Subject: Six-rotor crop-spraying drone for our hire fleet

Hello,

We hire farm machinery to growers who can't justify owning it, and we want a six-rotor crop-spraying drone in the fleet. We would take 500 a year. Our hirers are not careful. The machine gets dropped onto one side, washed with a hose every evening and left in dust at 45 °C.

It must carry 10 litres of spray and put out at least 2 litres a minute through the flat-fan tips we stock (110°, 0.6 litres a minute each at 3 bar), over a strip 4 m wide. When the chemical is changed, the tank must drain fully on level ground.

It flies on the packs we already own, two at a time in series. Each is 200 x 90 x 62 mm, 22.2 V, 22 Ah and 2.45 kg. With a full tank we need 10 minutes in the air, and full thrust of at least twice the take-off weight for wind and hedges. We would like take-off below 25 kg with the tank full, because heavier machines need another licence class.

Our landing trailers give it a circle of 2.1 m. For the road, one person must be able to shrink it without tools to 900 x 900 mm of floor and 800 mm high. Bent arms will be our commonest repair, so the depot should be able to change one, wiring included, within an hour.

We are aiming at a factory cost of 190,000 rupees without packs. If cost and the last kilogram pull against each other, tell us what you gave up.

Regards,
Fleet purchasing

The designer's answer:

**What ten litres asks of six rotors**

Below 25 kg with 10 litres aboard, the dry machine may weigh 15 kg, and the packs take 4.9 kg of that. Carbon would save only about 0.7 kg of the 1.8 kg that the tubes weigh in aluminium. The cost aim points the other way, so I use aluminium 6061-T6 tube and routed phenolic laminate. My mass sum then comes to about 17.9 kg dry and 27.9 kg at take-off. That misses the licence class, and I size everything for the heavier figure.

Hover is 27.9 x 9.81 / 6 = 46 N a rotor, and twice the weight is 91 N. In a regular hexagon the neighbouring motors stand as far apart as each stands from the centre. Motors at 630 mm with 620 mm propellers sweep 1.88 m. The trailer would allow about 700 mm, with propellers to match, but arms that much longer, hung down for the road, would bring the nozzles to within about 10 mm of the ground.

Each propeller sits directly on a 6215 outrunner. Hover needs 1.3 N m against 1.5 N m rated, and the 3 N m peak should give 105 N. The motor's 60 A peak leaves room in the 80 A speed controller. A belt or gear stage would allow a smaller motor, but it would be one more thing to wear in dust.

**Six arms without a weak centre**

Six arms clamped to a central plate would put all the bending into that plate. I carry each arm on two struts instead, which makes two triangles. In one plane the triangles would cross and their tubes would have to be cut. So one lies above the 3 mm centre plate and one below, and each side is a single 367 mm tube. The arms end up alternately 36 mm higher and lower. Neighbouring blade tips pass about 10 mm apart in plan, and the step adds height between them.

The arm is 30 x 1 mm tube. At the mouth of its socket the peak moment is 105 N x 318 mm = 33 N m. Over a section modulus of 639 mm³ that is 52 MPa.

**A fold that lift holds shut**

Arms that swing sideways would leave thrust working on the play in an upright hinge. I fold them down. The hinge pin lies 25 mm under the tube's axis, and the end faces touch only on a land that starts 34 mm above the pin, so lift presses the joint shut. The peak moment at the pin is 105 N x 372 mm = 39 N m, and the latch adds 14. Together they put at most 53 N m / 34 mm = 1.6 kN on the land, and about 1.3 kN on the pin, since the latch carries 290 N. The hardened 6 mm pin works in double shear at 23 MPa.

The latch only has to beat the arm's own weight on the ground. Six disc springs press a hard pad on a dowel with 290 N, 49 mm above the pin, which is 14.2 N m. An arm with motor and nozzle weighs about 1 kg, and even with all of it at the motor it gives 3.7 N m. The springs also take up wear and paint, so nothing needs setting. The lever goes over centre, and a sprung safety pin must be pulled before it lifts. A friction bush keeps a released arm from slamming.

The fold stops at 83°. There the nozzle tips are still 25 mm short of the machine's centre line; at 90° they would be 22 mm past it and into each other.

**Castings, tubes and blades at 3,000 a year**

Forks, fold sockets and pods are each needed 3,000 times a year, enough for metal moulds. The fork takes two struts and the hinge, so it is gravity die-cast in A356 round a sand core and hardened to T6. Socket and pod are pressure die-cast in A380, with draft and a little stock where tubes and motor seat. Legs, struts and arms are sawn tube with drilled holes or a milled slot, which need no moulds.

The pod is also the speed controller's heat sink: the controller's base lies on a milled seat. A radial fan under the motor's closed top pulls air through slots in the pod's cover, past the controller and between the coils.

Blades are moulded in glass-filled nylon and pivot at the root, so they fold back along the arm. A blade pulls an estimated 2.2 kN at full speed. A bronze bush spreads that over the eye, whose net section is (22 - 12) x 8.4 = 84 mm², or 26 MPa. The neck grows out of the eye's full section without a step.

**Liquid low, current high**

The tank hangs between the legs and the packs lie in a bay in its top. They slide in from the front once the straps are open. At 500 a year I rotomould the tank in HDPE: a blow mould would cost more, and welded sheet would leave seams to leak. The floor rises 8° along the keel and, beyond a middle strip 130 mm wide, 15° to each side, which leads the liquid to one sump.

Three tips would give only 1.8 litres a minute, so there are four, on the side and rear arms, for 2.4. The bought pump gives 5 litres a minute. A three-way cock ahead of the filter sprays, shuts off or drains. Each nozzle hangs from a soft root that bends when it hits something.

The flight controller, power board and radio sit above the centre plate, inside a gasketed wall and canopy with rubber boots round the upper struts. Full thrust draws 6 x 50 = 300 A, which sets the board's copper. The motors' feed has no fuse, because one blown fuse would stop all six; each controller limits its own current. A chafed lead could still burn, so each arm's pair needs a fuse at the board, and the packs one that only a dead short blows; the ratings are still to be worked out. A keyed plug under the lower plate cuts everything.

An arm's power pair runs through one strut and its signal lead through the other. The 32 x 12 mm slot in each strut passes a fitted power plug, so an arm comes off with its wiring. A loose helix in the tube gives the 45 mm of lead that folding takes.

**Building it and mending it**

The triangles are drawn together in jigs and screwed to the centre plate. Tank, pump, legs and lower plate are built as one unit, lifted in from below and bolted through from above. The power board, arms, nozzles, flight electronics, canopy, packs and propellers follow. To change an arm, the depot takes off the canopy, unplugs the leads and any spray hose, folds the arm and drives out one small spring pin that locks the hinge pin.

**Against the order**

- 10 litres: met on paper, about 11 litres to the brim; to be checked on the first moulding.
- At least 2 litres a minute: met, 4 x 0.6 = 2.4 at 3 bar.
- 4 m strip: to be tested in flight.
- Full draining on level ground: missed. The sump's own floor leans 8° with the keel, so 15 mm x sin 8° = 2 mm of liquid stays in front of the outlet. The elbow lies 76 mm x sin 8° = 11 mm below the drain spout and keeps some too. The sump needs a floor that falls to its outlet, and the drain must move to the elbow; what stays behind is then to be measured.
- The firm's own packs: met, two fit side by side, taking 192 x 200 mm of a 202 x 232 mm bay.
- 10 minutes with a full tank: met on paper, 0.8 x 22 Ah / 86 A = 12.3 minutes; to be confirmed in flight.
- Twice the weight in thrust: met on paper, 6 x 105 / 274 N = 2.3; to be confirmed on a thrust stand.
- Below 25 kg: missed, at 27.9 kg. Filled to the tank's waist seam, 7.3 litres, it still comes to 25.2 kg. With 7 litres measured in, it comes to 24.9 kg, which is so close that the first machine must be weighed. A thicker lower plate, the fuses and the blades' necks will cut that fill further. Would you accept that, or fly with a full tank in the heavier licence class?
- 2.1 m circle: met, 1.88 m.
- 900 x 900 x 800 mm without tools: met, about 790 mm at the widest and 690 mm high with the latch levers up.
- Arm change within an hour: to be timed.
- Landing on one skid: missed until the lower plate is worked out, and then to be tested. Nose down on the skids' ends, the nearer legs take about 300 N each. Tube of 20 x 1 mm would see 184 MPa at its socket, which leaves little for a drop. The legs are therefore 20 x 2 mm tube, for 0.3 kg more, and see 108 MPa, or 49 MPa with the whole weight on two legs. The 3 mm lower plate, which takes the legs' sway, is the part I trust least, and its thickness has to be worked out for a drop, together with the legs and the M3 screws that hold their sockets.
- Hose, dust and 45 °C: to be tested. The motors breathe outside air and rely on bearing seals and varnish. I expect the windings to run 50 to 60 K above it.
- 190,000 rupees: not costed. Aluminium tube, laminate plates and the rotomoulded tank serve it.

The other weak spot is the blade's neck. At full thrust it works near the fatigue strength of moist nylon, so it needs an endurance run before any hirer flies it. A thrown blade can maim, so the neck must also be thickened, by a fatigue sum that takes in the eye and the pivot, since both then carry more pull.

The model that follows doesn't yet have the thicker necks, the fuses, a lower plate worked out for a drop or the changed sump and drain. I hold back its release for these four.

design.py (build123d, millimetres) builds the pieces and their assembly, and ends with product, the parts list, where each made piece names the folder of its shop programs. Part 1 of 5:

FILE: design.py
"""Six-rotor crop sprayer, 10 litres: two triangles of tube on a centre plate, arms that fold down, a tank between the legs."""

import functools
import math
from itertools import pairwise

from build123d import *


UP = (Align.CENTER, Align.CENTER, Align.MIN)
DOWN = (Align.CENTER, Align.CENTER, Align.MAX)
FLIP, TO_X, TO_Y = Rot(180, 0, 0), Rot(0, 90, 0), Rot(-90, 0, 0)  # where z then points: down, along x, along y
CLEAR = {3: 3.4, 4: 4.5}  # clearance holes of M3 and M4
PITCH = {3: 0.5, 4: 0.7, 5: 0.8, 6: 1}
CSK_D = 6.8  # countersink for ISO 10642 M3
DRAFT = 1  # mouldings
CAST_DRAFT = 2  # die castings
LEAD_IN = 0.5
GLUE_GAP = 0.025
PUSH_FIT = 0.1  # a push-in collet is drawn that much under its hose
PUSH_DEPTH = {6: 17, 8: 18, 12: 23}  # how far each size of hose goes into such a fitting, past collet and O-ring
M3_WASHER = (3.2, 7, 0.5)  # ISO 7089


def sin(angle):
    return math.sin(math.radians(angle))


def cos(angle):
    return math.cos(math.radians(angle))


def tan(angle):
    return math.tan(math.radians(angle))


ARMS = range(6)  # anticlockwise from +x; the odd ones lie above the centre plate
SPRAY_ARMS = (0, 1, 2, 3)
MOTOR_R = 630
TUBE_D, TUBE_WALL = 30, 1
TUBE_BORE = TUBE_D + 0.1
PLATE_Z, PLATE_T, PLATE_A, PLATE_CORNER = 558, 3, 155, 4  # middle of the centre plate, thickness, centre to flat, corner radius
PLATE_TOP, PLATE_UNDER = PLATE_Z + PLATE_T / 2, PLATE_Z - PLATE_T / 2
SEAT = 1.5  # between a strut and the centre plate
TUBE_LIFT = SEAT + TUBE_D / 2
LEVEL = PLATE_T / 2 + TUBE_LIFT
STRUT_A = 122  # centre to a strut's axis
FORK_R = STRUT_A / sin(30)  # two struts' axes meet here
SIDE_HALF = STRUT_A / tan(30)
STRUT_START = 28  # a strut's end inside its fork
STRUT_L = 2 * (SIDE_HALF - STRUT_START)  # one uncut tube from fork to fork
STRUT_SLOT, SIGNAL_Y = (32, 12), 10  # the leads leave a strut on its neutral axis, by a slot that passes an XT60 plug; the signal lead's place in it
ARCH_A, ARCH_T, ARCH_W, ARCH_TOP, ARCH_CORNER = 150, 10, 48, 20.5, 20  # centre to an arch clamp, its thickness, width, top over the strut's axis, corner radius
ARCH_SCREW_Y, ARCH_SLIT_Z, ARCH_SLIT, ARCH_TAP_Z = 17.75, -7.5, 1, 1.5
PLATE_ENDS, PLATE_CLAMP_CORNER = [(0, 1), (0, -1), (2, 1), (4, -1)], 1  # the four clamps beside the legs are flat below, and carry the lower plate
GROMMET_D, GROMMET_AT, GROMMET_LIP = 28, 92, 1.4  # cable holes in the centre plate
LOWER_TOP = PLATE_Z - LEVEL - ARCH_TOP
LOWER_UNDER = LOWER_TOP - PLATE_T
LOWER_OUTLINE = [(45, -76), (102, -107), (137, -107), (158, -84), (158, -26), (136, -14), (136, 14), (158, 26), (158, 84), (137, 107),
                 (-88, 107), (-102, 124), (-151, 96), (-136, 56), (-136, -56), (-151, -96), (-102, -124), (-45, -76)]
LOWER_WINDOWS = [[(-50, -50), (50, -50), (108, -34), (108, 27), (-108, 27), (-108, -34)], [(-92, 41), (92, 41), (45, 72), (-45, 72)]]
LOWER_CORNER = 4

# Fork, fold socket and latch, measured from the point where the struts' axes meet
SOCKET_D, PASSAGE_D, BRANCH_PASSAGE = 35, 26, 28
BRANCH_L, JOINT_X, SOCKET_END, TUBE_START = 55, 6, 68, 18
BORE_STOCK, SAND_STOCK = 0.4, 1  # left for boring by a steel core, and by one of sand
BRANCH_WINDOW, SOCKET_WINDOW = (46.5, 7, 20), (53, 10, 22)  # place, length, width
WITNESS_X, WITNESS_D, CROSS_PIN_X, CROSS_PIN_D = 47, 2.5, 52, 3
LUG_L, LUG_W, LUG_Z, LUG_SCREW_X, LUG_SCREW_Z, SLIT_W, SLIT_L = 11, 13, -25.5, 6.5, -21.5, 2, 20
FOLD_X, FOLD_Z, FOLD_PIN, FOLD_LUG_R, FOLD_W = 14, -25, 6, 6.6, 22
TONGUE_W, FOLD_PLAY, FOLD_STOP, BUSH_D, BUSH_PRESS, HINGE_STOCK = 10, 0.1, 7.25, 8, 0.04, 0.7
HEEL, LIP = (5.5, 9.5), 0.8  # the fold's stop face, from the pin; the chamfer that the leads bend over
FOLD_PIN_PLAY, FOLD_PIN_SLOT, KEY_PIN, FOLD_KEY_Y = 0.02, (1.5, 1.5), (2.5, 12), 8  # a spring pin through one lug keeps the fold's pin from turning and walking; its slot lines up the holes
LAND_Z, FACE_RELIEF = 9, 0.6  # fork and socket touch only above this height, far from the pin
FOLD_RANGE, LATCH_RANGE = 83, 90  # the nozzles of the folded arms stop short of each other
LATCH_Z, LATCH_PIN, LINK_L = 23, 3, 34
EAR_X, EAR_T, EAR_TOP = (-9, 5), 3.6, 28
LINK_T, LINK_R, LINK_WEB, LINK_PLAY = 1.5, 4.5, (5, 26), 0.35
LEVER_W, LEVER_TOP, LEVER_HUB, LEVER_BACK, LEVER_CORNER = 14, 8, 5, 5.9, 2.1
LINK_W = LEVER_W + 2 * (LINK_PLAY + LINK_T)
OVER_CENTRE, ANVIL_X, ANVIL, ANVIL_SEAT = 1, 12.5, (4, 12), 3.97
HORN_FACE, HORN_TOP, HORN_ROOT, HORN_CHAMFER, HORN_STOCK = 13.4, 28, 2.6, 1.2, 2.6  # the horn grips two thirds of the dowel; it is cast full, reamed, and then milled back
THRUST_HEAD, THRUST_STEM, THRUST_GROOVE, THRUST_BORE, THRUST_PIN = (10, 2), (5, 10.5), (3.2, 5.5, 3.4), (5.2, 7.5), (2, 2.7)  # the groove's root, start and width; the pin in it and its distance from the axis
DISC_STACK, DISC_SHIM = (5.2, 10, 3.5), (5.1, 10, 0.5)  # six discs in series, as fitted, on a hard shim
THRUST_X = ANVIL_X + ANVIL[0] / 2
NOSE_X = THRUST_X + THRUST_HEAD[1] + DISC_STACK[2] + DISC_SHIM[2] - LINK_L  # from the lever's pin
THRUST_PIN_AT = (THRUST_X + THRUST_HEAD[1] + THRUST_GROOVE[1] + THRUST_GROOVE[2] / 2 - LINK_L, OVER_CENTRE - THRUST_PIN[1])
LEVER_UNDER, LEVER_KNEE, LEVER_TIP = 3.5, 46, (59, 4.5)
KEEPER_X, KEEPER_W, KEEPER_RAMP, KEEPER_HOLE = (60, 67.5), 8, (2.5, 3), (3.5, 3.5)  # the safety pin rides down the ramp and drops into the hole
FOOT_X, FOOT_L, FOOT_UNDER, PLUNGER_D, PLUNGER_Z = SOCKET_END + 0.5, 8, -6.5, 5, 21  # the lever's foot, which carries that pin

# Pod and motor, measured from the point where the motor's axis meets the arm's
POD_D, POD_TOP, POD_UNDER, POD_WALL, POD_DECK, POD_STOCK = 71, 13, -15, 2, 3.5, 0.3
LAMP_R, LAMP_W, LAMP_Z = 45, 44, 1  # the lamp's hood at the pod's outer end
NECK_L, NECK_SEAT, NECK_PASSAGE, NECK_LUGS = 94, 42, 23, (0, 22)
FLARE_X, FLARE_D, FLARE_ANGLE, FIN_PROUD = -72, 25, 15, 2.5  # the neck and its fins widen into the drum
FLARE_POCKET, FLARE_POCKET_D, FLARE_POCKET_TOP = (-36.5, 16.5), 7, 5  # cored out from below
FIN_COUNT, FIN_PITCH, FIN_T, FIN_W, FIN_H, FIN_FIRST, FIN_BEAD = 10, 5.5, 2.4, 40, 26, 2.5, 0.2  # each fin runs on round the neck as a low bead
POD_PIN_X, POD_PIN_BOSS = FIN_FIRST + 4 * FIN_PITCH - NECK_L, 6  # the pin that sets the motor upright on its tube goes through a fin
COVER_T, COVER_SCREW_R, COVER_SCREWS, COVER_BOSS_D, COVER_TAP = 2.5, 30, (60, 120, 240, 300), 7, 8
PILOT_D, PILOT_L, PILOT_DEPTH, POD_HOLE_D, PHASE_SLOT = 26, 1.5, 1.6, 18, (25, 6, 16)
ESC_TOP, ESC_SIZE, ESC_SEAT_CORNER, ESC_SCREW_Y = 7.5, (48, 38, 11), 8, 15.5  # the speed controller's milled seat
BASE_SCREW_SEAT = (6.5, 2)  # the base's screws are sunk in that seat
ARM_L = MOTOR_R - NECK_SEAT - FORK_R - TUBE_START
ARM_PINS = (CROSS_PIN_X - TUBE_START, ARM_L + NECK_SEAT + POD_PIN_X)
BELL_D, BELL_TOP, BELL_RIM, BELL_CHAMFER, RING_BORE, RING_UNDER = 70, 43, 5.5, 1, 66.6, 13.6
BELL_WEB, BELL_SPIGOT, BELL_BOSS, BELL_NOSE_D, BELL_ROOM = 2, 2, (26, 34.5), 11, 62
FAN_OUTLETS, FAN_OUTLET_W, FAN_EYE = 20, 6, 48  # a radial fan under the bell's closed top blows out through the ribbed band at its rim
AIR_WINDOW, AIR_SLOT_W, AIR_SLOTS = (25, 18, 8), 3, ((15, 34), (20.5, 36), (26, 24))  # it draws through the pod's deck (place, length, width) and cover (place, length)
STATOR_D, STATOR_Z, STATOR_H, SLOTS, MAGNETS, AIR_GAP = 62, 19, 15, 24, 28, 0.5  # 6215 outrunner
BASE_D, BASE_T, BASE_SCREW_R, BASE_SHOULDER_D, POST_D, POST_TOP, POST_LIP_D = 38, 4.5, 16, 28, 26, 33, 16.5
LOWER_BEARING, UPPER_BEARING = (8, 22, 7, 12.5), (8, 19, 6, 11.5)  # 608 and 698: bore, outside, width, inner ring
LOWER_BEARING_Z, UPPER_BEARING_Z = POD_TOP - PILOT_L, 25
SPACER_D, SPACER_BORE, SPACER_L = 11, 8.2, UPPER_BEARING_Z - LOWER_BEARING_Z - LOWER_BEARING[2]
BELL_NOSE_Z = UPPER_BEARING_Z + UPPER_BEARING[2]
SHAFT_D, SHAFT_HEAD, SHAFT_END, SHAFT_TAP = 8, (10, 3), LOWER_BEARING_Z + 0.3, 9
SHAFT_PRESS, SHAFT_PLAY, BEARING_PRESS, BEARING_SLIP = 0.03, 0.01, 0.012, 0.01  # the lower bearing's seat is M6 and locates the rotor; the upper's is G6, and it floats
BEARING_SHIM, BEARING_SPRING, BEARING_FLOAT = (15, 21.9, 0.5), (15.3, 18.6), 0.5  # a wave spring between the outer rings preloads both; the room above the upper one
BEARING_STEP = LOWER_BEARING_Z + LOWER_BEARING[2] + BEARING_SHIM[2]

# Propeller
PROP_ANGLES = (90, 161, 32, 95, 150, 31)  # each propeller's line, from +x
PIVOT_R, PIVOT_D, PIVOT_THREAD, ROOT_D, ROOT_T = 22, 8, 6, 22, 8.4  # a blade pulls 2.2 kN at full speed
EYE_BUSH_D, EYE_BUSH_L, EYE_BUSH_PRESS = 12, 8, 0.06  # a bronze bush spreads that pull over the eye
PIVOT_SEAT = 1.5  # the pivot's shoulder is let into the hub, so that its thread takes no shear
HUB_T, HUB_W, HUB_BLOCK, HUB_GAP, HUB_PLATE_T, HUB_SCREW = 7.6, 26, 21, 10, 2.5, 6.5
HUB_PLATE_W, HUB_CORNER = 24, 3
WASHER_BORE, WASHER_D, WASHER_T, WAVE_T = 8.4, 16, 0.5, 0.6
ROOT_Z = BELL_TOP + HUB_T + WASHER_T + ROOT_T / 2
BLADE_SWING, BLADE_STOW = (-93, 93), 80  # until an edge meets the hub; and folded back along the arm
BLADE_START, BLADE_SHOULDER, BLADE_L = 8, 71, 288
FLUTES, FLUTE_W, FLUTE_NOSE, BLADE_SKIN = ((-7.4, 5.5, 42), (0, 8.5, 50), (7.4, 5.5, 50)), 2, 4, 4.1  # the thick neck is cored from below, so that it has no voids: each flute's place, start and end
BLADE_ROWS = [  # at even steps from the eye's shank to the shoulder, then to the tip: leading edge, trailing edge, thickness, pitch angle, thickness at the edges
    [(ROOT_D / 2, -ROOT_D / 2, ROOT_T, 0, ROOT_T), (13.2, -15, 7.4, 6, 4.8), (17.5, -25, 6, 14, 1.8), (18.5, -33, 5, 19.5, 1), (18.5, -35, 4.3, 19.5, 1), (18, -34.5, 3.8, 18.5, 1)],
    [(18, -34.5, 3.8, 18.5, 1), (16, -30, 3.3, 14, 1), (14, -24.5, 2.7, 10.7, 1), (12, -18.5, 2.2, 8.4, 1), (9.5, -12, 1.6, 7, 1)]]

# Nozzle drop, measured like the pod
DROP_TOP = POD_UNDER - COVER_T
DROP_D, DROP_STEP_Z, DROP_NECK_D, DROP_END_Z, DROP_FLANGE, DROP_SCREW_Y = 19, -72, 17, -108, (40, 21, 4), 14
DROP_PORT_Z, DROP_PORT_ANGLE, REDUCER_AT = -89, 36, 18
DROP_TUBE_D, DROP_TUBE_Z, DROP_TUBE_END = 13, -63, -213
DROP_SEAT_D, DROP_PIN_Z, DROP_PIN_L, NOZZLE_SCREW_Z = 12.6, -68, 18, -206  # the tube is pinned in the soft root, and the nozzle screwed to it
DROP_HOSE_D, DROP_HOSE_BEND = 6, 15  # root and tube stay dry: this hose runs down inside them, from one push-in collet to another
DROP_INLET_D, DROP_SIDE_HOLE = 6.5, 7.5  # its way through the root and the tube
NOZZLE_TOP, NOZZLE_END, NOZZLE_D, VALVE_Z, NOZZLE_CAP_Z, NOZZLE_CAP_D, NOZZLE_CAP_H = -199, -296, 19, -250, -285, 29, 18
HOSE_D, MAIN_HOSE_D = 8, 12
CLIP_R, CLIP_L, CLIP_WALL, CLIP_HOSE_Z, CLIP_SCREW_Z, CLIP_TAB, CLIP_SLIT = 417, 10, 1.8, -21.5, -31, (8, -35), 1.5

# Side wall and canopy; hexagons are given centre to flat, with their corner radius
WALL_A, WALL_CORNER, WALL_T, WALL_TOP = 140.2, 38, 2, 601.5  # at its rim
NOTCH_Y, NOTCH_TOP = (39, 88.5), PLATE_Z + LEVEL + 16.5
BOOT_LIP, BOOT_T, BOOT_SQUEEZE, BOOT_BORE = 2.5, 1.5, 0.4, 28.4  # a rubber boot closes the wall round each strut
FLANGE_W, FLANGE_T, FOOT_A, FOOT_Y, FOOT_SIZE = 3.5, 3.3, 146, 20, (8, 9)  # the flange at the wall's foot, and its two lugs on every side
FOOT_REBATE, FOOT_SEAL = (3.3, 1.4), (3, 2)  # foam tape in a rebate under that flange, squeezed by 30%
WEEP_R, WEEP_D = 100, 10  # hooded drains in the body's floor
SEAL_T, SEAL_SQUEEZE, CANOPY_T = 2, 0.6, 1.8
CANOPY_Z = WALL_TOP + SEAL_T - SEAL_SQUEEZE
CANOPY_ROWS = [(WALL_A, WALL_CORNER, 0), (140, 38, 3), (119, 22, 10), (81, 8, 16), (72, 6, 19)]  # flat, corner, height
PEAK_ROWS = [(65, 2, 9), (48, 2, 18), (17, 2, 37)]  # the three-sided pyramid on the roof
BRACKET_Y, BRACKET_Z, BRACKET_W, BRACKET_T, BRACKET_LEG, BRACKET_FOOT, CLINCH_HOLE = 25, 595, 14, 1.5, 16, 6, 4.2
BRACKET_A = WALL_A - WALL_T - 0.05

# Landing gear
LEG_D, LEG_WALL, SKID_WALL, LEG_Y, SPLAY = 20, 2, 1, 80, 20
LEG_BORE = LEG_D + 0.1
SKID_X, SKID_L, SLEEVE_D, SLEEVE_BORE, SLEEVE_Y = 300, 544, 40, 19.4, (110, 282)
SKID_Z = SLEEVE_D / 2
LEG_TOP = (LOWER_UNDER - SKID_Z) / cos(SPLAY)  # along a leg, from the skid's axis
TEE_D, TEE_L, TEE_SHOULDER, TEE_SPIGOT, TEE_BOLT, TEE_CORE = 27, 24, 15, 28, 27, 9
LEG_SOCKET_D, LEG_SOCKET_L, LEG_BOLT = 27, 42, 27
LEG_FLANGE, LEG_SCREWS = (28, 48, 6), (7, 19)

# Tank. Corners and facets are those of its right half
TANK_TOP, TANK_WAIST, TANK_WALL, TANK_ROUND = 375, 320, 3, 5
KEEL_Y, KEEL_Z, KEEL_RISE, KEEL_HALF, DEADRISE = -110, 226, 8, 65, 15  # the floor falls to the sump from the rear and from both sides
TANK_HALF, TANK_NOSE, TANK_BACK, NOSE_HALF = 159, -241, 200, 75
TANK_FACETS = [  # three corners each
    [(128, -84, 375), (128, 140, 375), (159, 0, 333)], [(128, -84, 375), (100, -173, 358), (159, -152, 333)],
    [(0, -113, 375), (100, -113, 375), (100, -173, 358)], [(100, -173, 358), (159, -168, 320), (75, -241, 320)],
    [(159, -168, 320), (75, -241, 320), (150, -125, 285)], [(159, -100, 290), (159, 100, 290), (128, 0, 247)],
    [(0, -236, 308), (70, -236, 308), (0, -160, 247)],
    [(0, 168, 375), (100, 168, 375), (0, 200, 335)], [(128, 140, 375), (100, 168, 375), (159, 160, 333)],
    [(159, 160, 333), (119, 200, 333), (159.2, 160.2, 320)], [(159.2, 160.2, 320), (119.2, 200.2, 320), (150, 155, 270)],
    [(0, 200, 290), (100, 200, 290), (0, 190, 255)]]
NOSE_FACETS = [[(0, -241, 340), (70, -241, 340), (0, -180, 362)], [(0, -241, 320), (70, -241, 320), (0, -235, 303)], [(0, -235, 303), (70, -235, 303), (0, -170, 262)],
               [(75, -241, 320), (75, -120, 320), (68, -241, 303)]]
LEDGE_HALF, LEDGE_L, LEDGE_Z, LEDGE_UNDER = 173, 240, 328, 303
POCKET_X, POCKET_W, EAR_SCREW_X = 143, 32, 156
EAR_TUNNEL, EAR_SLEEVE, EAR_WASHER, LEDGE_WASHER = 11, (6, 8), (5.3, 15, 1), (5.3, 20, 1.2)  # each bolt runs in a sleeve through a moulded tunnel, with 1.5 mm of play all round, and the ledge lies on a wide washer
BAY_W, BAY_Y, BAY_FLOOR, BAY_CHAMFER = 204, (-90, 144), 338, (22, 15)
DRAIN_W = 20  # lets rain and spills out of the bay, at the rear
FILLER_Y, FILLER_Z, FILLER_TILT, PLATFORM_D, PLATFORM_BACK, FILLER_HOLE = -166, 366, 10, 148, 58, 100
SUMP_DEPTH, SUMP_PAD, SUMP_MOUTH, SUMP_HOLE = 16, 50, (90, 64), 24
BOSS_D, BOSS_T, BOSS_NOSE, BOSS_BORE, BOSS_TAP, G38 = 37, 20, (22, 9), 15.25, 12, (16.66, 1.337)  # G3/8 port
NECK_THREAD, NECK_H, NECK_FLANGE, NECK_WALL = (117, 3), 22, (136, 3), 3
CAP_MOUTH, CAP_RELIEF, CAP_STEP, THREAD_STOCK = 3, 5, 0.3, 0.2  # plain ends of the cap's thread, the step that bites its gasket, stock on both threads' blanks
CAP_D, CAP_H, CAP_T, CAP_FLUTES, CAP_FLUTE, CAP_DISH = 123, 22, 3.5, 12, (24, 1.3), 1.2
GASKET_D, GASKET_T, GASKET_W, GASKET_SQUEEZE = NECK_THREAD[0] + 0.5, 3, 7, 1  # it springs into the relief behind the cap's thread
VENT_D, VENT_RECESS, VENT_HOLES, VENT_SKIRT = 3, (5.5, 1), (4.5, 1.5), 15  # the valve's stem and bulb, and the holes under its skirt
TANK_CLAMP_D, TANK_CLAMP_H, TANK_CLAMP_TAB, TANK_CLAMP_SCREW = 27, 20, (22, 5), (16, 2)
INSERT_D, INSERT_PITCH, INSERT_DEPTH, INSERT_CUP = 7, 2.5, 10, (5.6, 11)  # M4 inserts cut their own coarse thread in blind cups, so that no screw pierces the wall; they hold only light units and the tray
INSERT_HEAD, TRAY_LIFT = 1, 4  # the tray's inserts stand tall, so that the straps run free under it
TRAY_HOLE, FOOT_HOLE, M4_WASHER = 6, 5, (4.3, 12, 1)  # holes with play for the moulding's scatter; ISO 7093
TRAY_W, TRAY_L, TRAY_Y, TRAY_SLOT = 192, 214, 27, (7, 34)
TRAY_SCREWS = [(x, y) for x in (-60, 60) for y in (-82, 0, 82)]
TRAY_WINDOW, TRAY_WINDOW_Y = (56, 50, 10), 42
PACK_SIZE, PACK_X, PAD_T, STRAP_Y, STRAP_W, STRAP_T = (90, 200, 62), 51, 5, 24, 25, 1.5
PAD_SIZE, PAD_HOLE, PAD_HOLES = (86, 190, 6), 15, [(x - PACK_X, y) for x, y in TRAY_SCREWS if x > 0]
FILTER_Y, METER_Y, PUMP_Y, PUMP_DROP, METER_SCREW = 103, 182, 292, 28.5, 25  # along the keel from the sump
PUMP_FOOT_Y, PUMP_SCREW = -26, (33, 22)
PUMP_SCREWS = [(x * PUMP_SCREW[0], PUMP_FOOT_Y + y * PUMP_SCREW[1]) for x in (-1, 1) for y in (-1, 1)]
COMPASS_AT, COMPASS, COMPASS_SCREW = (-48, 70), (24, 28, 12), 19  # under the tank, far from the main leads and the motors

# Electrics
BOARD_A, BOARD_T, BOARD_LIFT, POST_R, POST_HOLE, DECK_LIFT = 62, 2.4, 8, 54, 3.2, 20
BOARD_Z = PLATE_TOP + BOARD_LIFT
BOARD_TOP = BOARD_Z + BOARD_T
POST_ANGLES, XT30_ANGLES = (30, 150, 210, 330), (90, 270)
SOCKET_R = 52  # centre of the board to its sockets' pins
CONTACT_PRESS = 0.04  # a plug's springy pins over their sockets
# Amass XT60PW-F and XT30PW-F. plus: the side of the plus pin; anchors: how far ahead of the pins and apart, and their holes' length and width
XT60 = dict(pitch=7.2, hole=2.7, pin=3.5, width=15.5, height=8.2, shoulder=8, nose=15.5, end=25, plus=1, anchors=(6, 13.5, 1.7, 0.6))
XT30 = dict(pitch=5, hole=1.9, pin=2, width=10.2, height=5.2, shoulder=8, nose=14, end=22, plus=-1, anchors=(5, 11, 1, 1))
TERMINAL_X, TERMINAL_Y, TERMINAL_W, TERMINAL_H, TERMINAL_PITCH, TERMINAL_HOLE, CABLE_LUG = 14, 14, 16, 8, 2.54, 1.5, (12, 2, 28)
TERMINAL_PINS = [(x * TERMINAL_PITCH / 2, y * TERMINAL_PITCH / 2) for x in (-1, 1, -3, 3, -5, 5) for y in (-1, 1, -3, 3, -5, 5)]
TERMINAL_TAP, TERMINAL_CAP_H, TERMINAL_CAP_T, TERMINAL_CAP_GRIP = 7, 18.5, 1.5, 0.9
DECK_A, DECK_T, DECK_SLOT = 92, 2, (-85, 30, 16)
DECK_Z = BOARD_TOP + DECK_LIFT
DECK_TOP = DECK_Z + DECK_T
CONTROLLER, DAMPER_T, SIGNAL_PLUG, SIGNAL_Z, SIGNAL_PITCH = (56, 56, 15), 2, (8, 7, 4.5), 7, 20
POWER_MODULE, POWER_MODULE_Y, RECEIVER, RECEIVER_AT = (30, 24, 14), -58, (26, 40, 14), (76, 330)
ANTENNA, ANTENNA_AT = (36, 15), (80, 210)
MAIN_SOCKET, MAIN_SOCKET_SCREW, MAIN_PITCH, MAIN_PIN, MAIN_PLUG_END = (34, 18), 23, 15, 10, 34
MAIN_SHROUD, MAIN_SHROUD_T, MAIN_PIN_L = (6, 20), 2, 11  # the shroud's floor and mouth under the plate, its wall, and the pins within it
HOSE_TEE_X, HOSE_TEE_Y, HOSE_TEE_DROP, HOSE_TEE_REACH, HOSE_TEE_FLOOR, HOSE_TEE_SCREW = (37, -92, 92), 20, 10, 22, 7, 14
CAMERA_AT, LAMP_AT, UNIT_SCREW = (0, -62), (-58, 85), 19
POWER_D, PHASE_D, SIGNAL_D, MAIN_D, THIN_D, TWIN_D = 4, 3.5, 3, 7, 2, 4.2  # leads
ARM_RISERS = [(-0.5, XT60["pitch"] / 2, POWER_D), (-0.5, -XT60["pitch"] / 2, POWER_D), (4, SIGNAL_Y, SIGNAL_D)]  # x, y and diameter of the leads in each kind of grommet
REAR_RISERS = [(side * x, y, size) for x, y, size in ((MAIN_PITCH / 2, 0, MAIN_D), (XT30["pitch"] / 2, -8, THIN_D)) for side in (1, -1)]
FRONT_RISERS = [(-7, 5, SIGNAL_D), (7, 5, SIGNAL_D), (0, 1, SIGNAL_D), (-4, -6, TWIN_D), (4, -6, TWIN_D)]
SLACK_R, SLACK_X, SLACK_TURNS = 12, (280, 94), 3  # an arm's leads lie in a loose helix, which gives the 45 mm that folding takes


# Places

def arm_place(k):
    """x along arm k, z = 0 on its axis."""
    return Pos(0, 0, PLATE_Z + (LEVEL if k % 2 else -LEVEL)) * Rot(0, 0, 60 * k)


def branch(side):
    """In a fork: x along the strut on that side."""
    return Rot(0, 0, 180 - 30 * side)


def strut_place(k, side):
    """x from the fork along its strut, z away from the centre plate."""
    return arm_place(k) * Pos(FORK_R, 0, 0) * branch(side) * Rot(0 if k % 2 else 180, 0, 0)


def side_place(k):
    """The middle of the strut from arm k to arm k + 2: x outward, y along it."""
    return arm_place(k) * Rot(0, 0, 60) * Pos(STRUT_A, 0, 0)


def arch_hand(k, side):
    return -side if k % 2 else side


def arch_place(k, side):
    return strut_place(k, side) * Pos((FORK_R - ARCH_A) / cos(30), 0, 0)


def arch_screws(hand):
    return [Pos(hand * y * tan(30), y, -TUBE_LIFT) for y in (ARCH_SCREW_Y, -ARCH_SCREW_Y)]


def clamp_kind(k, side):
    return f"{'Plate' if (k, side) in PLATE_ENDS else 'Arch'} clamp {'left' if arch_hand(k, side) > 0 else 'right'}"


def leg_place(side, end):
    """z up the leg from the skid's axis, x outward."""
    return Pos(0, end * LEG_Y, SKID_Z) * Rot(0, 0, 90 - 90 * side) * Pos(SKID_X, 0, 0) * Rot(0, -SPLAY, 0)


def level_on_leg(height):
    """In a leg's frame: a level place on its axis, that high above the ground."""
    return Pos(0, 0, (height - SKID_Z) / cos(SPLAY)) * Rot(0, SPLAY, 0)


def flat(places):
    return [(p.position.X, p.position.Y) for p in places]


def polar(radius, angle):
    return radius * cos(angle), radius * sin(angle)


LEGS = [(side, end) for side in (1, -1) for end in (-1, 1)]
STRUT_ENDS = [(k, side) for k in ARMS for side in (1, -1)]
OPEN_SIDES = (60, 180, 300)  # the sides of the body through which the upper struts leave
ARCH_SCREWS, PLATE_BOLTS = ([arch_place(*end) * screw for end in STRUT_ENDS if (end in PLATE_ENDS) == through for screw in arch_screws(arch_hand(*end))] for through in (False, True))
LEG_SCREW_SPOTS = [(x * LEG_SCREWS[0], y * LEG_SCREWS[1]) for x in (-1, 1) for y in (-1, 1)]
LEG_SCREW_PLACES = [leg_place(*leg) * level_on_leg(LOWER_UNDER) * Pos(*spot) for leg in LEGS for spot in LEG_SCREW_SPOTS]
FOOT_SCREWS = [Rot(0, 0, 60 * k) * Pos(FOOT_A, y, 0) for k in ARMS for y in (-FOOT_Y, FOOT_Y)]
WEEPS = [Rot(0, 0, a - 60) * Pos(WEEP_R, 0, PLATE_UNDER) for a in OPEN_SIDES]
BRACKETS = [Rot(0, 0, a) * Pos(BRACKET_A, y, BRACKET_Z) for a in OPEN_SIDES for y in (-BRACKET_Y, BRACKET_Y)]
GROMMETS = [Rot(0, 0, a) * Pos(GROMMET_AT, 0, PLATE_UNDER) for a in OPEN_SIDES] + [Pos(0, end * GROMMET_AT, PLATE_UNDER) for end in (1, -1)]
POSTS = [polar(POST_R, a) for a in POST_ANGLES]
HUNG_UNITS = [((0, GROMMET_AT), MAIN_SOCKET_SCREW), (CAMERA_AT, UNIT_SCREW), (LAMP_AT, UNIT_SCREW), *(((x, HOSE_TEE_Y + HOSE_TEE_SCREW), HOSE_TEE_SCREW) for x in HOSE_TEE_X)]
UNIT_SCREWS = [(x + side * half, y) for (x, y), half in HUNG_UNITS for side in (-1, 1)]
HUB_SCREWS = [(x * HUB_SCREW, y * HUB_SCREW) for x in (-1, 1) for y in (-1, 1)]
BASE_SCREWS, STATOR_KEY = [polar(BASE_SCREW_R, a) for a in (45, 135, 225, 315)], polar(BASE_SCREW_R, 0)
ESC_SCREWS = [(0, -ESC_SCREW_Y), (0, ESC_SCREW_Y)]
COVER_SPOTS = [polar(COVER_SCREW_R, a) for a in COVER_SCREWS]
FILLER = Pos(0, FILLER_Y, FILLER_Z) * Rot(FILLER_TILT, 0, 0)
KEEL = Pos(0, KEEL_Y, KEEL_Z) * Rot(KEEL_RISE, 0, 0)  # on the floor's underside over the sump, y up the slope
SUMP = KEEL * Pos(0, 0, -SUMP_DEPTH)
EARS = [Pos(side * EAR_SCREW_X, end * LEG_Y, LEDGE_Z) for side, end in LEGS]
TRAY_INSERTS = [Pos(x, TRAY_Y + y, BAY_FLOOR) for x, y in TRAY_SCREWS]
FLOOR_SPOTS = [*((x, PUMP_Y + y) for x, y in PUMP_SCREWS), *(spot for side in (-1, 1) for spot in ((side * METER_SCREW, METER_Y), (side * METER_SCREW, FILTER_Y), (COMPASS_AT[0], COMPASS_AT[1] + side * COMPASS_SCREW)))]
FLOOR_INSERTS = [KEEL * Pos(x, y, 0) * FLIP for x, y in FLOOR_SPOTS]
SOCKET_LUG = Pos(SOCKET_END, 0, 0)
POD_LUGS = [Pos(x - NECK_L, 0, 0) * Rot(0, 0, 180) for x in NECK_LUGS]
LUG_SEAT = LUG_W / 2 - (-LUG_SCREW_Z - 2.75 - TUBE_D / 2 + 2) * tan(CAST_DRAFT)
TANK_CLAMP_REACH = SKID_X - (LEDGE_Z - SKID_Z) * tan(SPLAY) - EAR_SCREW_X
DROP_PORT = Pos(0, 0, DROP_PORT_Z) * Rot(0, DROP_PORT_ANGLE - 90, 0)


# Features that several pieces share

def polygon(sides, apothem, corner, rotation=30):
    """A regular outline with round corners; a hexagon has its flats toward the arms."""
    with BuildSketch() as outline:
        RegularPolygon(apothem, sides, major_radius=False, rotation=rotation)
        fillet(outline.vertices(), corner)
    return outline.sketch


def turned(*points):
    """A body of revolution about z through (radius, z) points."""
    with BuildPart() as body:
        with BuildSketch(Plane.XZ):
            Polygon(*points, align=None)
        revolve(axis=Axis.Z)
    return body.part


def rod(diameter, start, end, narrowing=0):
    """A round bar along x, which narrows by that angle from start to end."""
    length = abs(end - start)
    with BuildPart() as bar:
        with Locations(Location((start, 0, 0), (0, math.copysign(90, end - start), 0))):
            if narrowing:
                Cone(diameter / 2, diameter / 2 - length * tan(narrowing), length, align=UP)
            else:
                Cylinder(diameter / 2, length, align=UP)
    return bar.part


def pad(x, y, length, width, start, end, corner=0, draft=CAST_DRAFT):
    """An upright pad, length x width at height start, which narrows by its draft toward height end."""
    with BuildPart() as block:
        with BuildSketch(Plane.XY.offset(start)):
            with Locations((x, y)):
                RectangleRounded(length, width, corner) if corner else Rectangle(length, width)
        extrude(amount=end - start, taper=draft)
    return block.part


def clamp_lug():
    """The lug under a tube socket whose mouth is at x = 0."""
    return pad(-LUG_SCREW_X, 0, LUG_L, LUG_W, 2 - TUBE_D / 2, LUG_Z, 1.5)


def clamp_slit(length):
    return pad(-length / 2 + 1, 0, length + 2, SLIT_W + 1, LUG_Z - 1, 3 - TUBE_D / 2)


def clamp_screw_hole():
    """Clear through the cheek on +y, tapped M3 in the other."""
    with BuildPart() as hole:
        with Locations(Location((-LUG_SCREW_X, 0, LUG_SCREW_Z), (-90, 0, 0))):
            Cylinder(CLEAR[3] / 2, LUG_W, align=UP)
            Cylinder(3 / 2, LUG_W, align=DOWN)
    return hole.part


def tube_core(mouth, floor, stock=BORE_STOCK):
    """The cored bore of a tube socket along x, with stock for boring."""
    return rod(TUBE_BORE - 2 * stock, mouth, floor + math.copysign(stock, mouth - floor), 1.5)


def tube_seat(mouth, floor):
    """The bore as machined, with its lead-in."""
    with BuildPart() as seat:
        add(rod(TUBE_BORE, mouth, floor))
        add(rod(TUBE_BORE + 2 * LEAD_IN, mouth, mouth + math.copysign(2 * LEAD_IN, floor - mouth), 45))
    return seat.part


def window(x, length, width):
    return pad(x, 0, length + 0.5, width + 0.5, SOCKET_D / 2 + 1, 6, 2, 3)


def cross_hole(diameter, length, align=Align.CENTER):
    """A hole along y."""
    with BuildPart() as hole:
        Cylinder(diameter / 2, length, rotation=(-90, 0, 0), align=(Align.CENTER, Align.CENTER, align))
    return hole.part


def tapped(thread, depth):
    """A blind thread up z, with the tap drill's run-out beyond it."""
    core, end = (thread - PITCH[thread]) / 2, depth + 2 * PITCH[thread]
    return turned((0, 0), (thread / 2, 0), (thread / 2, depth), (core, depth), (core, end), (0, end + core * tan(31)))


def tube(diameter, wall, length):
    with BuildPart() as stock:
        with BuildSketch():
            Circle(diameter / 2)
            Circle(diameter / 2 - wall, mode=Mode.SUBTRACT)
        extrude(amount=length)
    return stock.part


# Body

def make_centre_plate():
    with BuildPart() as plate:
        with BuildSketch():
            add(polygon(6, PLATE_A, PLATE_CORNER))
            with Locations(*flat(GROMMETS)):
                Circle(GROMMET_D / 2, mode=Mode.SUBTRACT)
            with Locations(*flat(WEEPS)):
                Circle(WEEP_D / 2, mode=Mode.SUBTRACT)
            with Locations(*POSTS, *flat(FOOT_SCREWS + ARCH_SCREWS + PLATE_BOLTS)):
                Circle(CLEAR[3] / 2, mode=Mode.SUBTRACT)
        extrude(amount=PLATE_T)
    return plate.part


def lower_outline():
    with BuildSketch() as outline:
        Polygon(*LOWER_OUTLINE, align=None)
        for corners in LOWER_WINDOWS:
            Polygon(*corners, align=None, mode=Mode.SUBTRACT)
        fillet(outline.vertices(), LOWER_CORNER)
        with Locations((0, GROMMET_AT)):
            RectangleRounded(MAIN_SOCKET[0] + 1, MAIN_SOCKET[1] + 1, 3.5, mode=Mode.SUBTRACT)
        with Locations(*UNIT_SCREWS):
            Circle(CLEAR[3] / 2, mode=Mode.SUBTRACT)
    return outline.sketch


def make_lower_plate():  # its two cross beams take the sway of the legs
    with BuildPart() as plate:
        extrude(lower_outline(), PLATE_T)
        with Locations(*((x, y, PLATE_T) for x, y in flat(PLATE_BOLTS))):
            Hole(CLINCH_HOLE / 2)
        with Locations(*((x, y, PLATE_T) for x, y in flat(LEG_SCREW_PLACES))):
            CounterSinkHole(CLEAR[3] / 2, CSK_D / 2, PLATE_T, 90)
    return plate.part


def make_deck():
    with BuildPart() as deck:
        with BuildSketch():
            add(polygon(6, DECK_A, 12))
            with Locations((0, DECK_SLOT[0])):
                RectangleRounded(*DECK_SLOT[1:], 4, mode=Mode.SUBTRACT)
            with Locations(*POSTS):
                Circle(CLEAR[3] / 2, mode=Mode.SUBTRACT)
        extrude(amount=DECK_T)
    return deck.part


def strut_slot(grow=0):
    """Through the inner side of a tube along z, at z = 0."""
    with BuildPart() as slot:
        with BuildSketch(Plane.YZ):
            SlotOverall(*(size + 2 * grow for size in STRUT_SLOT), rotation=90)
        extrude(amount=-TUBE_D)
    return slot.part


def make_strut():
    with BuildPart() as strut:
        add(tube(TUBE_D, TUBE_WALL, STRUT_L))
        with Locations((0, 0, STRUT_L / 2)):
            add(strut_slot(), mode=Mode.SUBTRACT)
    return strut.part


def arch_outline(corner):
    with BuildSketch() as outline:
        with Locations((0, -TUBE_LIFT)):
            Rectangle(ARCH_W, TUBE_LIFT + ARCH_TOP, align=(Align.CENTER, Align.MIN))
        fillet(outline.vertices().group_by(Axis.Y)[-1], corner)
    return outline.sketch


def arch_plane(hand):
    return Plane.YZ.rotated((0, 0, -30 * hand))


def slit_collar(hand, corner):
    """A slit collar on a foot. It stands square on the plate's edge, and the strut passes through it aslant."""
    with BuildPart() as collar:
        with BuildSketch(arch_plane(hand)):
            add(arch_outline(corner))
        extrude(amount=ARCH_T / 2, both=True)
        add(rod(TUBE_BORE, -ARCH_W, ARCH_W), mode=Mode.SUBTRACT)
        with Locations((0, 0, ARCH_SLIT_Z)):
            Box(2 * ARCH_W, ARCH_W, ARCH_SLIT, align=(Align.CENTER, Align.MIN, Align.MIN), mode=Mode.SUBTRACT)
    return collar.part


def make_arch_clamp(hand):
    with BuildPart() as clamp:
        add(slit_collar(hand, ARCH_CORNER))
        with Locations(*arch_screws(hand)):
            Cylinder(CLEAR[3] / 2, TUBE_LIFT + ARCH_SLIT_Z, align=UP, mode=Mode.SUBTRACT)
            add(tapped(3, TUBE_LIFT + ARCH_TAP_Z), mode=Mode.SUBTRACT)
    return clamp.part


def make_plate_clamp(hand):  # bolted through between the two plates
    with BuildPart() as clamp:
        add(slit_collar(hand, PLATE_CLAMP_CORNER))
        with Locations(*arch_screws(hand)):
            Cylinder(CLEAR[3] / 2, TUBE_LIFT + ARCH_TOP, align=UP, mode=Mode.SUBTRACT)
    return clamp.part


def wall_outline(inset, z=0):
    """The wall's outside at that height above the plate, or what lies that far within it."""
    grow = (WALL_TOP - PLATE_TOP - z) * tan(DRAFT) - inset
    return polygon(6, WALL_A + grow, WALL_CORNER + grow)


def wall_body(inset, start=0, end=WALL_TOP - PLATE_TOP):
    with BuildPart() as body:
        for z in (start, end):
            with BuildSketch(Plane.XY.offset(z)):
                add(wall_outline(inset, z))
        loft(ruled=True)
    return body.part


def wall_notch(side, grow=0):
    """The opening for an upper strut in the wall's side toward +x, or what lies that far round it."""
    with BuildPart() as notch:
        with BuildSketch(Plane(Pos(WALL_A, side * sum(NOTCH_Y) / 2, -1) * Rot(0, 0, 10 * side) * Plane.YZ.location)) as opening:
            Trapezoid(NOTCH_Y[1] - NOTCH_Y[0] + 2 * grow, NOTCH_TOP - PLATE_TOP + 1 + grow, 90 - 2 * DRAFT, align=(Align.CENTER, Align.MIN))
            fillet(opening.vertices().group_by(Axis.Y)[-1], 8 + grow)
        extrude(amount=20, both=True)
    return notch.part


@functools.cache
def wall_moulding():
    with BuildPart() as wall:
        add([wall_body(0), wall_body(-FLANGE_W, 0, FLANGE_T)])
        with Locations(*FOOT_SCREWS):
            add(pad(0, 0, *FOOT_SIZE, 0, FLANGE_T, 1.5, DRAFT))
            Cylinder(CLEAR[3] / 2, FLANGE_T, align=UP, mode=Mode.SUBTRACT)
        add([wall_body(WALL_T), wall_body(WALL_T - FOOT_REBATE[0], 0, FOOT_REBATE[1])], mode=Mode.SUBTRACT)
        with PolarLocations(0, 3, OPEN_SIDES[0]):
            add([wall_notch(1), wall_notch(-1)], mode=Mode.SUBTRACT)
    return wall.part


def make_side_wall():
    with BuildPart() as wall:
        add(wall_moulding())
        with Locations(*(Pos(0, 0, -PLATE_TOP) * place for place in BRACKETS)):
            add(rod(CLEAR[3], -1, 2 * WALL_T), mode=Mode.SUBTRACT)
    return wall.part


@functools.cache
def make_strut_boot(side):
    """Grips the strut, fills its notch, presses on the plate and laps over the wall above its flange; x runs along the strut from its arch clamp."""
    on_wall = (Rot(0, 0, -60) * Pos(0, 0, -PLATE_TOP) * arch_place(1, side)).inverse()
    with BuildPart() as boot:
        for grow, inside, foot in ((BOOT_SQUEEZE, WALL_T, -BOOT_SQUEEZE), (BOOT_LIP, 0, FLANGE_T)):
            with BuildPart():
                with Locations(on_wall):
                    add(wall_body(-BOOT_T, foot))
                    add(wall_body(inside, -1), mode=Mode.SUBTRACT)
                    add(wall_notch(side, grow), mode=Mode.INTERSECT)
        add(rod(BOOT_BORE, -ARCH_W, 2 * ARCH_W), mode=Mode.SUBTRACT)
    return boot.part


def canopy_body(inset, drop=0):
    """The canopy's outside, or what lies that far within it; drop carries the skirt on downward."""
    (rim, corner, _), (edge, edge_corner, edge_z), *roof = CANOPY_ROWS
    rows = [(rim - inset + drop * (rim - edge) / edge_z, corner - inset, -drop), (edge - inset, edge_corner - inset, edge_z - 0.7 * inset), *((a - inset / 6, r, z - inset) for a, r, z in roof)]
    with BuildPart() as body:
        for sides, rotation, steps in ((6, 30, rows), (3, -90, [(a - inset / 3, r, z - inset) for a, r, z in PEAK_ROWS])):
            for apothem, radius, z in steps:
                with BuildSketch(Plane.XY.offset(z)):
                    add(polygon(sides, apothem, radius, rotation))
            loft(ruled=True)
    return body.part


def make_canopy():
    with BuildPart() as canopy:
        add(canopy_body(0))
        add(canopy_body(CANOPY_T, 1), mode=Mode.SUBTRACT)
    return canopy.part


def bracket_shape():
    """The slope of the canopy's underside, and the height above the screw at which it meets the bracket's outer face."""
    (edge, _, edge_z), (shoulder, _, shoulder_z) = CANOPY_ROWS[1:3]
    run, rise = edge - CANOPY_T - shoulder + CANOPY_T / 6, shoulder_z - edge_z - 0.3 * CANOPY_T
    return math.degrees(math.atan2(rise, run)), CANOPY_Z + edge_z - 0.7 * CANOPY_T + (edge - CANOPY_T - BRACKET_A) * rise / run - BRACKET_Z - 0.05


def make_canopy_bracket():  # bonded under the canopy
    slope, knee = bracket_shape()
    with BuildPart() as bracket:
        with BuildSketch(Plane.XZ):
            with BuildLine():
                FilletPolyline((0, -BRACKET_FOOT), (0, knee), (-BRACKET_LEG * cos(slope), knee + BRACKET_LEG * sin(slope)), radius=2 * BRACKET_T)
                offset(amount=BRACKET_T, side=Side.LEFT)
            make_face()
        extrude(amount=BRACKET_W / 2, both=True)
        add(rod(CLINCH_HOLE, 1, -3), mode=Mode.SUBTRACT)  # self-clinching nut M3
    return bracket.part


# Folding joint

def fork_cores():
    """The sand core's three passages, which meet in the middle."""
    cores = [rod(PASSAGE_D, JOINT_X, -JOINT_X, CAST_DRAFT)]
    for side in (1, -1):
        with BuildPart() as core:
            with Locations(branch(side)):
                add(tube_core(BRANCH_L, STRUT_START, SAND_STOCK))
                add(rod(BRANCH_PASSAGE, STRUT_START + SAND_STOCK, 0, 1.5 * CAST_DRAFT))
        cores.append(core.part)
    return cores


def passage_lip(way):
    """The chamfer at the mouth of a passage that runs that way from the joint's face."""
    return rod(PASSAGE_D + 2 * LIP, JOINT_X, JOINT_X + 2 * LIP * way, 45)

def hinge_cheek():
    """One of the fork's hinge lugs, with stock on its inner face. Its heel stops the fold."""
    near, far = ((FOLD_X + reach * cos(FOLD_RANGE) + FOLD_STOP * sin(FOLD_RANGE), FOLD_Z - reach * sin(FOLD_RANGE) + FOLD_STOP * cos(FOLD_RANGE)) for reach in HEEL)
    top, bottom, slope = FOLD_Z + FOLD_LUG_R, far[1], (FOLD_X - JOINT_X) * tan(1.5)
    with BuildPart() as cheek:
        with BuildSketch(Plane.XZ):
            with BuildLine():
                Polyline((FOLD_X, top), (JOINT_X, top + slope), (JOINT_X, 1 - TUBE_D / 2), (JOINT_X - 1, 3 - TUBE_D / 2), (-JOINT_X - 3, 3 - TUBE_D / 2), (JOINT_X - 1, bottom - 2 * slope), (JOINT_X, bottom - 2 * slope),
                         far, near, (FOLD_X + FOLD_LUG_R, near[1] + 1), (FOLD_X + FOLD_LUG_R, FOLD_Z))
                RadiusArc((FOLD_X + FOLD_LUG_R, FOLD_Z), (FOLD_X, top), -FOLD_LUG_R)
            make_face()
        extrude(amount=-FOLD_W)
        lean = tan(CAST_DRAFT)
        split(bisect_by=Plane((FOLD_X, FOLD_W / 2, FOLD_Z), z_dir=(-lean, -1, lean)))
        split(bisect_by=Plane((FOLD_X, TONGUE_W / 2 - HINGE_STOCK, FOLD_Z), z_dir=(-lean, 1, lean)))
    return cheek.part


@functools.cache
def fork_casting():
    mitre = Plane((0, 0, 0), z_dir=(cos(15), -sin(15), 0))
    with BuildPart() as leg:
        with Locations(branch(1)):
            add(rod(SOCKET_D, -SOCKET_D, BRANCH_L))
        split(bisect_by=mitre, keep=Keep.BOTTOM)
    with BuildPart() as fork:
        add(rod(SOCKET_D, -SOCKET_D, JOINT_X))
        split(bisect_by=mitre)
        add(leg.part)
        split(bisect_by=Plane.XZ, keep=Keep.BOTTOM)
        add(hinge_cheek())
        add(pad(sum(EAR_X) / 2, (LEVER_W - EAR_T) / 2, EAR_X[1] - EAR_X[0], EAR_T + 0.2, TUBE_D / 2, EAR_TOP, 1, 1.5))
        with Locations(branch(1) * Pos(BRANCH_L, 0, 0)):
            add(clamp_lug())
            add(clamp_slit(SLIT_L), mode=Mode.SUBTRACT)
        with Locations(branch(1)):
            add(window(*BRANCH_WINDOW), mode=Mode.SUBTRACT)
        mirror(about=Plane.XZ)
        for core in (*fork_cores(), passage_lip(-1)):
            add(core, mode=Mode.SUBTRACT)
    return fork.part


def branch_screw(side):
    """A branch's clamp screw goes in from the outside of the fork."""
    return branch(side) * Pos(BRANCH_L - LUG_SCREW_X, 0, 0) * Rot(0, 0, 90 + 90 * side) * Pos(LUG_SCREW_X, 0, 0)


def make_fork():
    with BuildPart() as fork:
        add(fork_casting())
        for side in (1, -1):
            with Locations(branch(side)):
                add(tube_seat(BRANCH_L, STRUT_START), mode=Mode.SUBTRACT)
            with Locations(branch_screw(side)):
                add(clamp_screw_hole(), mode=Mode.SUBTRACT)
            with Locations(branch(side) * Pos(WITNESS_X, 0, 0) * Rot(0, 0, 90 - 90 * side)):  # shows that the strut is in
                add(cross_hole(WITNESS_D, SOCKET_D / 2 + 1, Align.MIN), mode=Mode.SUBTRACT)
        with Locations((-SOCKET_D / 2, 0, FOLD_Z + FOLD_STOP)):
            Box(2 * SOCKET_D, TONGUE_W + FOLD_PLAY, SOCKET_D, align=(Align.MIN, Align.CENTER, Align.MAX), mode=Mode.SUBTRACT)
        with Locations((FOLD_X, 0, FOLD_Z)):
            add(cross_hole(FOLD_PIN, SOCKET_D), mode=Mode.SUBTRACT)
        with Locations((FOLD_X, FOLD_KEY_Y, FOLD_Z)):
            Cylinder(KEY_PIN[0] / 2, 3 * FOLD_LUG_R, mode=Mode.SUBTRACT)
        with Locations((0, 0, LATCH_Z)):
            add(cross_hole(LATCH_PIN + 0.1, SOCKET_D), mode=Mode.SUBTRACT)
    return fork.part


def socket_core():
    with BuildPart() as core:
        add(tube_core(SOCKET_END, TUBE_START))
        add(rod(PASSAGE_D, TUBE_START + 1, JOINT_X, CAST_DRAFT))
    return core.part


def tongue_core():
    return Pos(FOLD_X, 0, FOLD_Z) * Rot(0, 0, 90) * Rot(90, 0, 0) * rod(BUSH_D - 2 * BORE_STOCK, TONGUE_W / 2 + 2, -TONGUE_W / 2 - 2, CAST_DRAFT)


def face_relief():
    """What the socket's face stands back below its land."""
    with BuildPart() as relief:
        add(rod(SOCKET_D + 2, JOINT_X, JOINT_X + FACE_RELIEF))
        split(bisect_by=Plane.XY.offset(LAND_Z), keep=Keep.BOTTOM)
    return relief.part


@functools.cache
def socket_casting():
    sole, radius, horn_end = FOLD_Z + FOLD_STOP, FOLD_LUG_R, HORN_FACE + HORN_STOCK
    with BuildPart() as tongue:
        with BuildSketch(Plane.XZ):
            with Locations((FOLD_X, FOLD_Z)):
                Circle(radius)
                Polygon(*((side * (radius + z * tan(CAST_DRAFT)), z) for side, z in ((1, 0), (1, FOLD_STOP + 1), (-1, FOLD_STOP + 1), (-1, 0))), align=None)
        extrude(amount=FOLD_W / 2, both=True)
        add(pad(FOLD_X, 0, 4 * radius, TONGUE_W + 2 * HINGE_STOCK + 0.6, sole + 1, FOLD_Z - radius - 1), mode=Mode.INTERSECT)
    with BuildPart() as keeper:
        (run, drop), crest = KEEPER_RAMP, LATCH_Z + LEVER_UNDER - 0.05
        add(pad(sum(KEEPER_X) / 2, 0, KEEPER_X[1] - KEEPER_X[0] + 0.4, KEEPER_W, SOCKET_D / 2 - 1.5, crest, 1))
        split(bisect_by=Plane((KEEPER_X[1] - run, 0, crest), z_dir=(-drop, 0, -run)))
    with BuildPart() as socket:
        add(rod(SOCKET_D, JOINT_X, SOCKET_END))
        add(face_relief(), mode=Mode.SUBTRACT)
        add(pad(FOLD_X + 2.5, 0, 19, FOLD_W, 2 - TUBE_D / 2, sole, 1))
        add(tongue.part)
        add(pad((JOINT_X + 0.5 + horn_end) / 2, 0, horn_end - JOINT_X - 0.5, ANVIL[1] + 0.6, TUBE_D / 2, HORN_TOP))
        add(keeper.part)
        with Locations(SOCKET_LUG):
            add(clamp_lug())
            add(clamp_slit(SLIT_L), mode=Mode.SUBTRACT)
        add(window(*SOCKET_WINDOW), mode=Mode.SUBTRACT)
        add([socket_core(), tongue_core(), passage_lip(1)], mode=Mode.SUBTRACT)
    return socket.part


def horn_face():
    """The horn's milled face, from its chamfered top to the end of its round root."""
    floor = SOCKET_D / 2 + 0.1
    return [(HORN_FACE - 2 * HORN_CHAMFER, HORN_TOP + HORN_CHAMFER), (HORN_FACE, HORN_TOP - HORN_CHAMFER), (HORN_FACE, floor), (HORN_FACE + 2 * HORN_ROOT, floor)]


def make_fold_socket():
    with BuildPart() as socket:
        add(socket_casting())
        add(tube_seat(SOCKET_END, TUBE_START), mode=Mode.SUBTRACT)
        with Locations(*((FOLD_X, side * (TONGUE_W / 2 + 3), FOLD_Z + FOLD_STOP) for side in (-1, 1))):
            Box(FOLD_W, 6, FOLD_W, align=DOWN, mode=Mode.SUBTRACT)
        with Locations((FOLD_X, 0, FOLD_Z)):
            add(cross_hole(BUSH_D, SOCKET_D), mode=Mode.SUBTRACT)
        with Locations((CROSS_PIN_X, 0, 0)):
            add(cross_hole(CROSS_PIN_D, 2 * SOCKET_D), mode=Mode.SUBTRACT)
        with Locations(SOCKET_LUG):
            add(clamp_screw_hole(), mode=Mode.SUBTRACT)
        with Locations((0, 0, PLUNGER_Z)):
            add(rod(KEEPER_HOLE[0], SOCKET_END, KEEPER_X[1] - KEEPER_HOLE[1]), mode=Mode.SUBTRACT)
        with Locations((ANVIL_X, 0, LATCH_Z + OVER_CENTRE)):
            add(cross_hole(ANVIL_SEAT, LEVER_W), mode=Mode.SUBTRACT)
        with BuildSketch(Plane.XZ) as relief:
            top, knee, root, toe = horn_face()
            Polygon(top, knee, root, toe, (toe[0], top[1]), align=None)
            fillet(relief.vertices().sort_by_distance((*root, 0))[0], HORN_ROOT)
        extrude(amount=LEVER_W / 2, both=True, mode=Mode.SUBTRACT)
    return socket.part


def fold_pin_outside(stock=0):
    """stock: left for grinding."""
    radius, end = (FOLD_PIN - FOLD_PIN_PLAY) / 2 + stock, FOLD_W / 2
    return [(radius - LEAD_IN, -end), (radius, LEAD_IN - end), (radius, end - LEAD_IN), (radius - LEAD_IN, end)]


def make_fold_pin():  # hardened and ground; to change an arm, fold it and drive the spring pin out
    width, depth = FOLD_PIN_SLOT
    with BuildPart() as hinge_pin:
        add(turned((0, -FOLD_W / 2), *fold_pin_outside(), (0, FOLD_W / 2)))
        with Locations((0, 0, FOLD_KEY_Y)):
            add(cross_hole(KEY_PIN[0], 2 * FOLD_PIN), mode=Mode.SUBTRACT)
        with BuildSketch(Plane.XZ):
            with Locations((0, -FOLD_W / 2)):
                SlotOverall(2 * depth, width, rotation=90)
        extrude(amount=FOLD_PIN, both=True, mode=Mode.SUBTRACT)
    return hinge_pin.part


def make_latch_link():
    """A channel from the fork's ears to the lever's pin. Its web stops the lever both ways, and itself on the ears."""
    with BuildPart() as web:
        with BuildSketch(Plane.YZ.offset(LINK_WEB[0])):
            RectangleRounded(LINK_W, 2 * LEVER_TOP, 2 * LINK_T)
            RectangleRounded(LINK_W - 2 * LINK_T, 2 * (LEVER_TOP - LINK_T), LINK_T, mode=Mode.SUBTRACT)
        extrude(amount=LINK_WEB[1] - LINK_WEB[0])
        split(bisect_by=Plane.XY)
    with BuildPart() as link:
        with BuildSketch(Plane.XZ.offset(LINK_W / 2 - LINK_T)):
            SlotCenterPoint((LINK_L / 2, 0), (0, 0), 2 * LINK_R)
            with Locations((0, 0), (LINK_L, 0)):
                Circle((LATCH_PIN + 0.1) / 2, mode=Mode.SUBTRACT)
        extrude(amount=LINK_T)
        mirror(about=Plane.XZ)
        add(web.part)
    return link.part
